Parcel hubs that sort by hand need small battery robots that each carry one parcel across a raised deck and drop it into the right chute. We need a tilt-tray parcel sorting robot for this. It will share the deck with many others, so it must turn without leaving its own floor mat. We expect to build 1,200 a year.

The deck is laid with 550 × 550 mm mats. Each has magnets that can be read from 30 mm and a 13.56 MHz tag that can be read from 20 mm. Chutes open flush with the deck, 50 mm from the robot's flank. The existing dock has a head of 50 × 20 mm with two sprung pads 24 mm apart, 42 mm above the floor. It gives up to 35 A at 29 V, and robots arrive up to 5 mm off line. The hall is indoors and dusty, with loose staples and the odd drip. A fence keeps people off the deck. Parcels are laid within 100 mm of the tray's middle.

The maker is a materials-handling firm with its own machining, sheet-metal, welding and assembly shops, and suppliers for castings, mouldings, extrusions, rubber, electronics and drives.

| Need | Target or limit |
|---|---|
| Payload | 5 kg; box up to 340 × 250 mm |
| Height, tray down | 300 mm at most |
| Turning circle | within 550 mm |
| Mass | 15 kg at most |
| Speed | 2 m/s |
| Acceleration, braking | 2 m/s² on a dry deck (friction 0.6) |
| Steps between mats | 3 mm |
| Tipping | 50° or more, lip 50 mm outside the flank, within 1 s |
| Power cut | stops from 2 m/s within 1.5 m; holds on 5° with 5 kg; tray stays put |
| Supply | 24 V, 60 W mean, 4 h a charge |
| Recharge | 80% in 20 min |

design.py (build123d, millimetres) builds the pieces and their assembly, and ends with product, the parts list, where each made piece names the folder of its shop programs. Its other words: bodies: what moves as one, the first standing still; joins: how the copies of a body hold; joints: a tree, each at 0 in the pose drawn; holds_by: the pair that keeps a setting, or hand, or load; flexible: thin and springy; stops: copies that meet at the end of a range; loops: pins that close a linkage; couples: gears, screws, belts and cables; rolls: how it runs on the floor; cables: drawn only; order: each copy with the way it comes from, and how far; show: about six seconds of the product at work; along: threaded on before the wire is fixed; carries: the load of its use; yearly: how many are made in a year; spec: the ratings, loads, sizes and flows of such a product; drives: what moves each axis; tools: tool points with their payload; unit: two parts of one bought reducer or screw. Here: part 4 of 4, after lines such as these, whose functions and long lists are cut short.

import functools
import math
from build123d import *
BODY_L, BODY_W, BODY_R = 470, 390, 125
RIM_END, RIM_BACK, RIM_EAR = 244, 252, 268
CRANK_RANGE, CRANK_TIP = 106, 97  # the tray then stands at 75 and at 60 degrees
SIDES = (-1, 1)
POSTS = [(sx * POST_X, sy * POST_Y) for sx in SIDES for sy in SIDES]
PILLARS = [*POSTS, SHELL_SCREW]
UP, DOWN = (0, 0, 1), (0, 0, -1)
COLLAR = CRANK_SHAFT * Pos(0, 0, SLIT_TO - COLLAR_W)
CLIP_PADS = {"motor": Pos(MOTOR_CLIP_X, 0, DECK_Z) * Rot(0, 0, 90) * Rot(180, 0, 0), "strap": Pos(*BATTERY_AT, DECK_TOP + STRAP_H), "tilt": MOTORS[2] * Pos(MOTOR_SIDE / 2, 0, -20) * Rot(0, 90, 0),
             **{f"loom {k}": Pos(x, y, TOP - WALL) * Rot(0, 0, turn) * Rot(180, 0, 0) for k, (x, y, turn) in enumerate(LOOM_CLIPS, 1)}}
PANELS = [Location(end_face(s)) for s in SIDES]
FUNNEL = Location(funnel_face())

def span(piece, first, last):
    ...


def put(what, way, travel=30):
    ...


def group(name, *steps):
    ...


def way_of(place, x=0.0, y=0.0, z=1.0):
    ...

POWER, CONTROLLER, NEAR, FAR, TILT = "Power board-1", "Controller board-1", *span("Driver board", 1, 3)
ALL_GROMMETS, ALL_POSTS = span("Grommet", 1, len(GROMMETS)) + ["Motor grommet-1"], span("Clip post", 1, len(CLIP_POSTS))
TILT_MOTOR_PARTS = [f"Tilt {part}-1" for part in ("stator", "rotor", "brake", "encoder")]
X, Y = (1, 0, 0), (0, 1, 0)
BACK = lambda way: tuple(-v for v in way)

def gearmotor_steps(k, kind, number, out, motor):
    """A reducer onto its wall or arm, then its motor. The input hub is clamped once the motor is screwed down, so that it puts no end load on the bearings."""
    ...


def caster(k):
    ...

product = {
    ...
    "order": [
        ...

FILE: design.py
        # The clamp is tightened last, so that it puts no end load on the bearings.
        group("tilt unit", {"put": ["@crank frame"]}, put("Clamp collar-1", BACK(X)), *[step for k, s in enumerate(SIDES, 1) for step in (
                  put(f"Pivot bush-{k}", (s, 0, 0)), put(f"@cheek {k}", (s, 0, 0)), put(f"Pivot clip-{k}", DOWN), put(f"@link {k}", (s, 0, 0)), put(f"Pivot clip-{2 + k}", DOWN),
                  put(f"@wall {k}", (s, 0, 0)), put(f"Pivot clip-{4 + k}", UP))],
              put("Stop bar-1", Y), put("Stop screw-1", BACK(X)), put("Stop screw-2", X), *gearmotor_steps(3, "Tilt", 1, X, TILT_MOTOR_PARTS), put("Collar screw-1", way_of(COLLAR, 0, 1, 0), 50),
              put("Clip pad-3", UP)),
        group("deck", {"put": ["Deck-1"]}, put(span("Standoff", 5, 24), DOWN), put(span("Clinch nut", 9, 18), DOWN), put(ALL_GROMMETS, UP), put("Edge guard-1", BACK(X)), put("Clip pad-1", DOWN),
              put(span("Deck spacer", 4, 9), DOWN), put(span("Spacer screw", 13, 18), UP),
              put(span("Caster spacer", 1, 2), DOWN), *[put(caster(k), DOWN) for k in (1, 2)], put(span("Caster washer", 1, 2), UP), put(span("Caster nut", 1, 2), UP),
              put(["Sensor bracket-1", "Brake resistor-1", *span("Wheel arch", 1, 2)], UP), put(span("Deck screw", 3, 10), UP), put("Home sensor-1", X, 50), put("Sensor nut-1", BACK(X)), put("Sensor nut-2", X),
              put("Antenna-1", UP), put("Antenna nut-1", DOWN), *[put(f"@{board}", UP) for board in (POWER, CONTROLLER, NEAR, FAR, TILT)], put(span("Board screw", 5, 24), UP), put(ALL_POSTS, UP),
              put(span("Pillar", 1, len(PILLARS)), UP), put(span("Pillar screw", 1, len(PILLARS)), DOWN), put("@tilt unit", UP, 70), put(span("Wall screw", 1, 4), DOWN)),
        group("battery plate", {"put": ["Battery plate-1"]}, put(span("Clinch nut", 5, 8), UP), put(span("Standoff", 1, 2), DOWN), put("@Floor board-1", UP), put(span("Board screw", 1, 2), UP)),
        group("funnel", {"put": ["Funnel-1"]}, put(span("Contact", 1, 2), way_of(FUNNEL), 40),
              *[put(pair, way_of(FUNNEL, z=-1)) for pair in (span("Contact washer", 1, 2), span("Contact nut", 1, 2), span("Ring terminal", 1, 2), span("Contact nut", 3, 4))]),
        group("skirt", {"put": ["Skirt-1"]}, put("@funnel", way_of(FUNNEL, z=-1)), put(span("Funnel screw", 1, 4), way_of(FUNNEL)),
              put("Tag reader-1", UP), put(span("Reader screw", 1, 2), UP)),
        group("shell", {"put": ["Shell-1"]}, put(span("Shell sleeve", 1, len(PILLARS)), UP), *[step for k, buttons in ((1, ["Stop button-1", "Main switch-1"]), (2, ["Stop button-2", "Start button-1"])) for step in (
            put(f"@panel {k}", way_of(PANELS[k - 1])), put(buttons, way_of(PANELS[k - 1]), 40), put(span("Button nut", 2 * k - 1, 2 * k), way_of(PANELS[k - 1], z=-1), 35))],
              put(span("Clip pad", 4, len(CLIP_PADS)), DOWN), put(span("Gutter", 1, 2), DOWN), put(span("Gutter screw", 1, 4), DOWN)),
        group("battery", {"put": ["Battery-1"]}, put(span("Battery pad", 1, 2), DOWN), put("Battery cushion-1", UP)),
        # Tray and carrier come off as one, by the four screws under the tray's plugs.
        group("tray", {"put": ["Tray-1"]}, put(span("Tray insert", 1, 6), DOWN), put("Carrier-1", DOWN), put(span("Tray screw", 1, 6), DOWN)),
        {"put": ["Base plate-1"]}, put(span("Clinch nut", 1, 4), UP), put(span("Standoff", 3, 4), DOWN), put("@Floor board-2", UP), put(span("Board screw", 3, 4), UP),
        put(span("Deck spacer", 1, 3), UP), put(span("Spacer screw", 1, 3), DOWN),
        put("@drive frame", UP, 90), put(span("Block screw", 1, 4), DOWN),
        put("@deck", UP, 100), put(span("Block screw", 5, 8), UP), put(span("Spacer screw", 10, 12), UP),
        put("@battery plate", DOWN, 50), put(span("Spacer screw", 4, 9), DOWN),
        put("@battery", UP, 100), put("Battery strap-1", UP, 60), put(span("Deck screw", 1, 2), UP), put("Clip pad-2", UP),
        put("@skirt", DOWN, 90), put(span("Skirt screw", 1, 8), DOWN),
        put("@shell", UP, 150), *[put([f"Rest post-{k}", f"Post foot-{k}"], UP) for k in range(1, len(POSTS) + 1)], put("Shell washer-1", UP), put(span("Shell screw", 1, len(PILLARS)), UP, 40),
        put("@tray", UP), put(span("Carrier screw", 1, 4), UP), put(span("Blanking plug", 1, 4), UP),
    ],
    "show": [{"light": True, "seconds": 0.3}, {"move": {"roll": 550}, "seconds": 1.4}, {"move": {"tilt": CRANK_TIP}, "seconds": 1.2}, {"move": {"tilt": CRANK_RANGE}, "seconds": 0.5},
             {"move": {"tilt": 0}, "seconds": 1.2}, {"move": {"roll": 0}, "seconds": 1.4}],
    "spec": {"size": [BODY_L, BODY_W, RIM_EAR], "grams": 13000, "volts": 24, "watts": 60, "run_hours": 4},
}
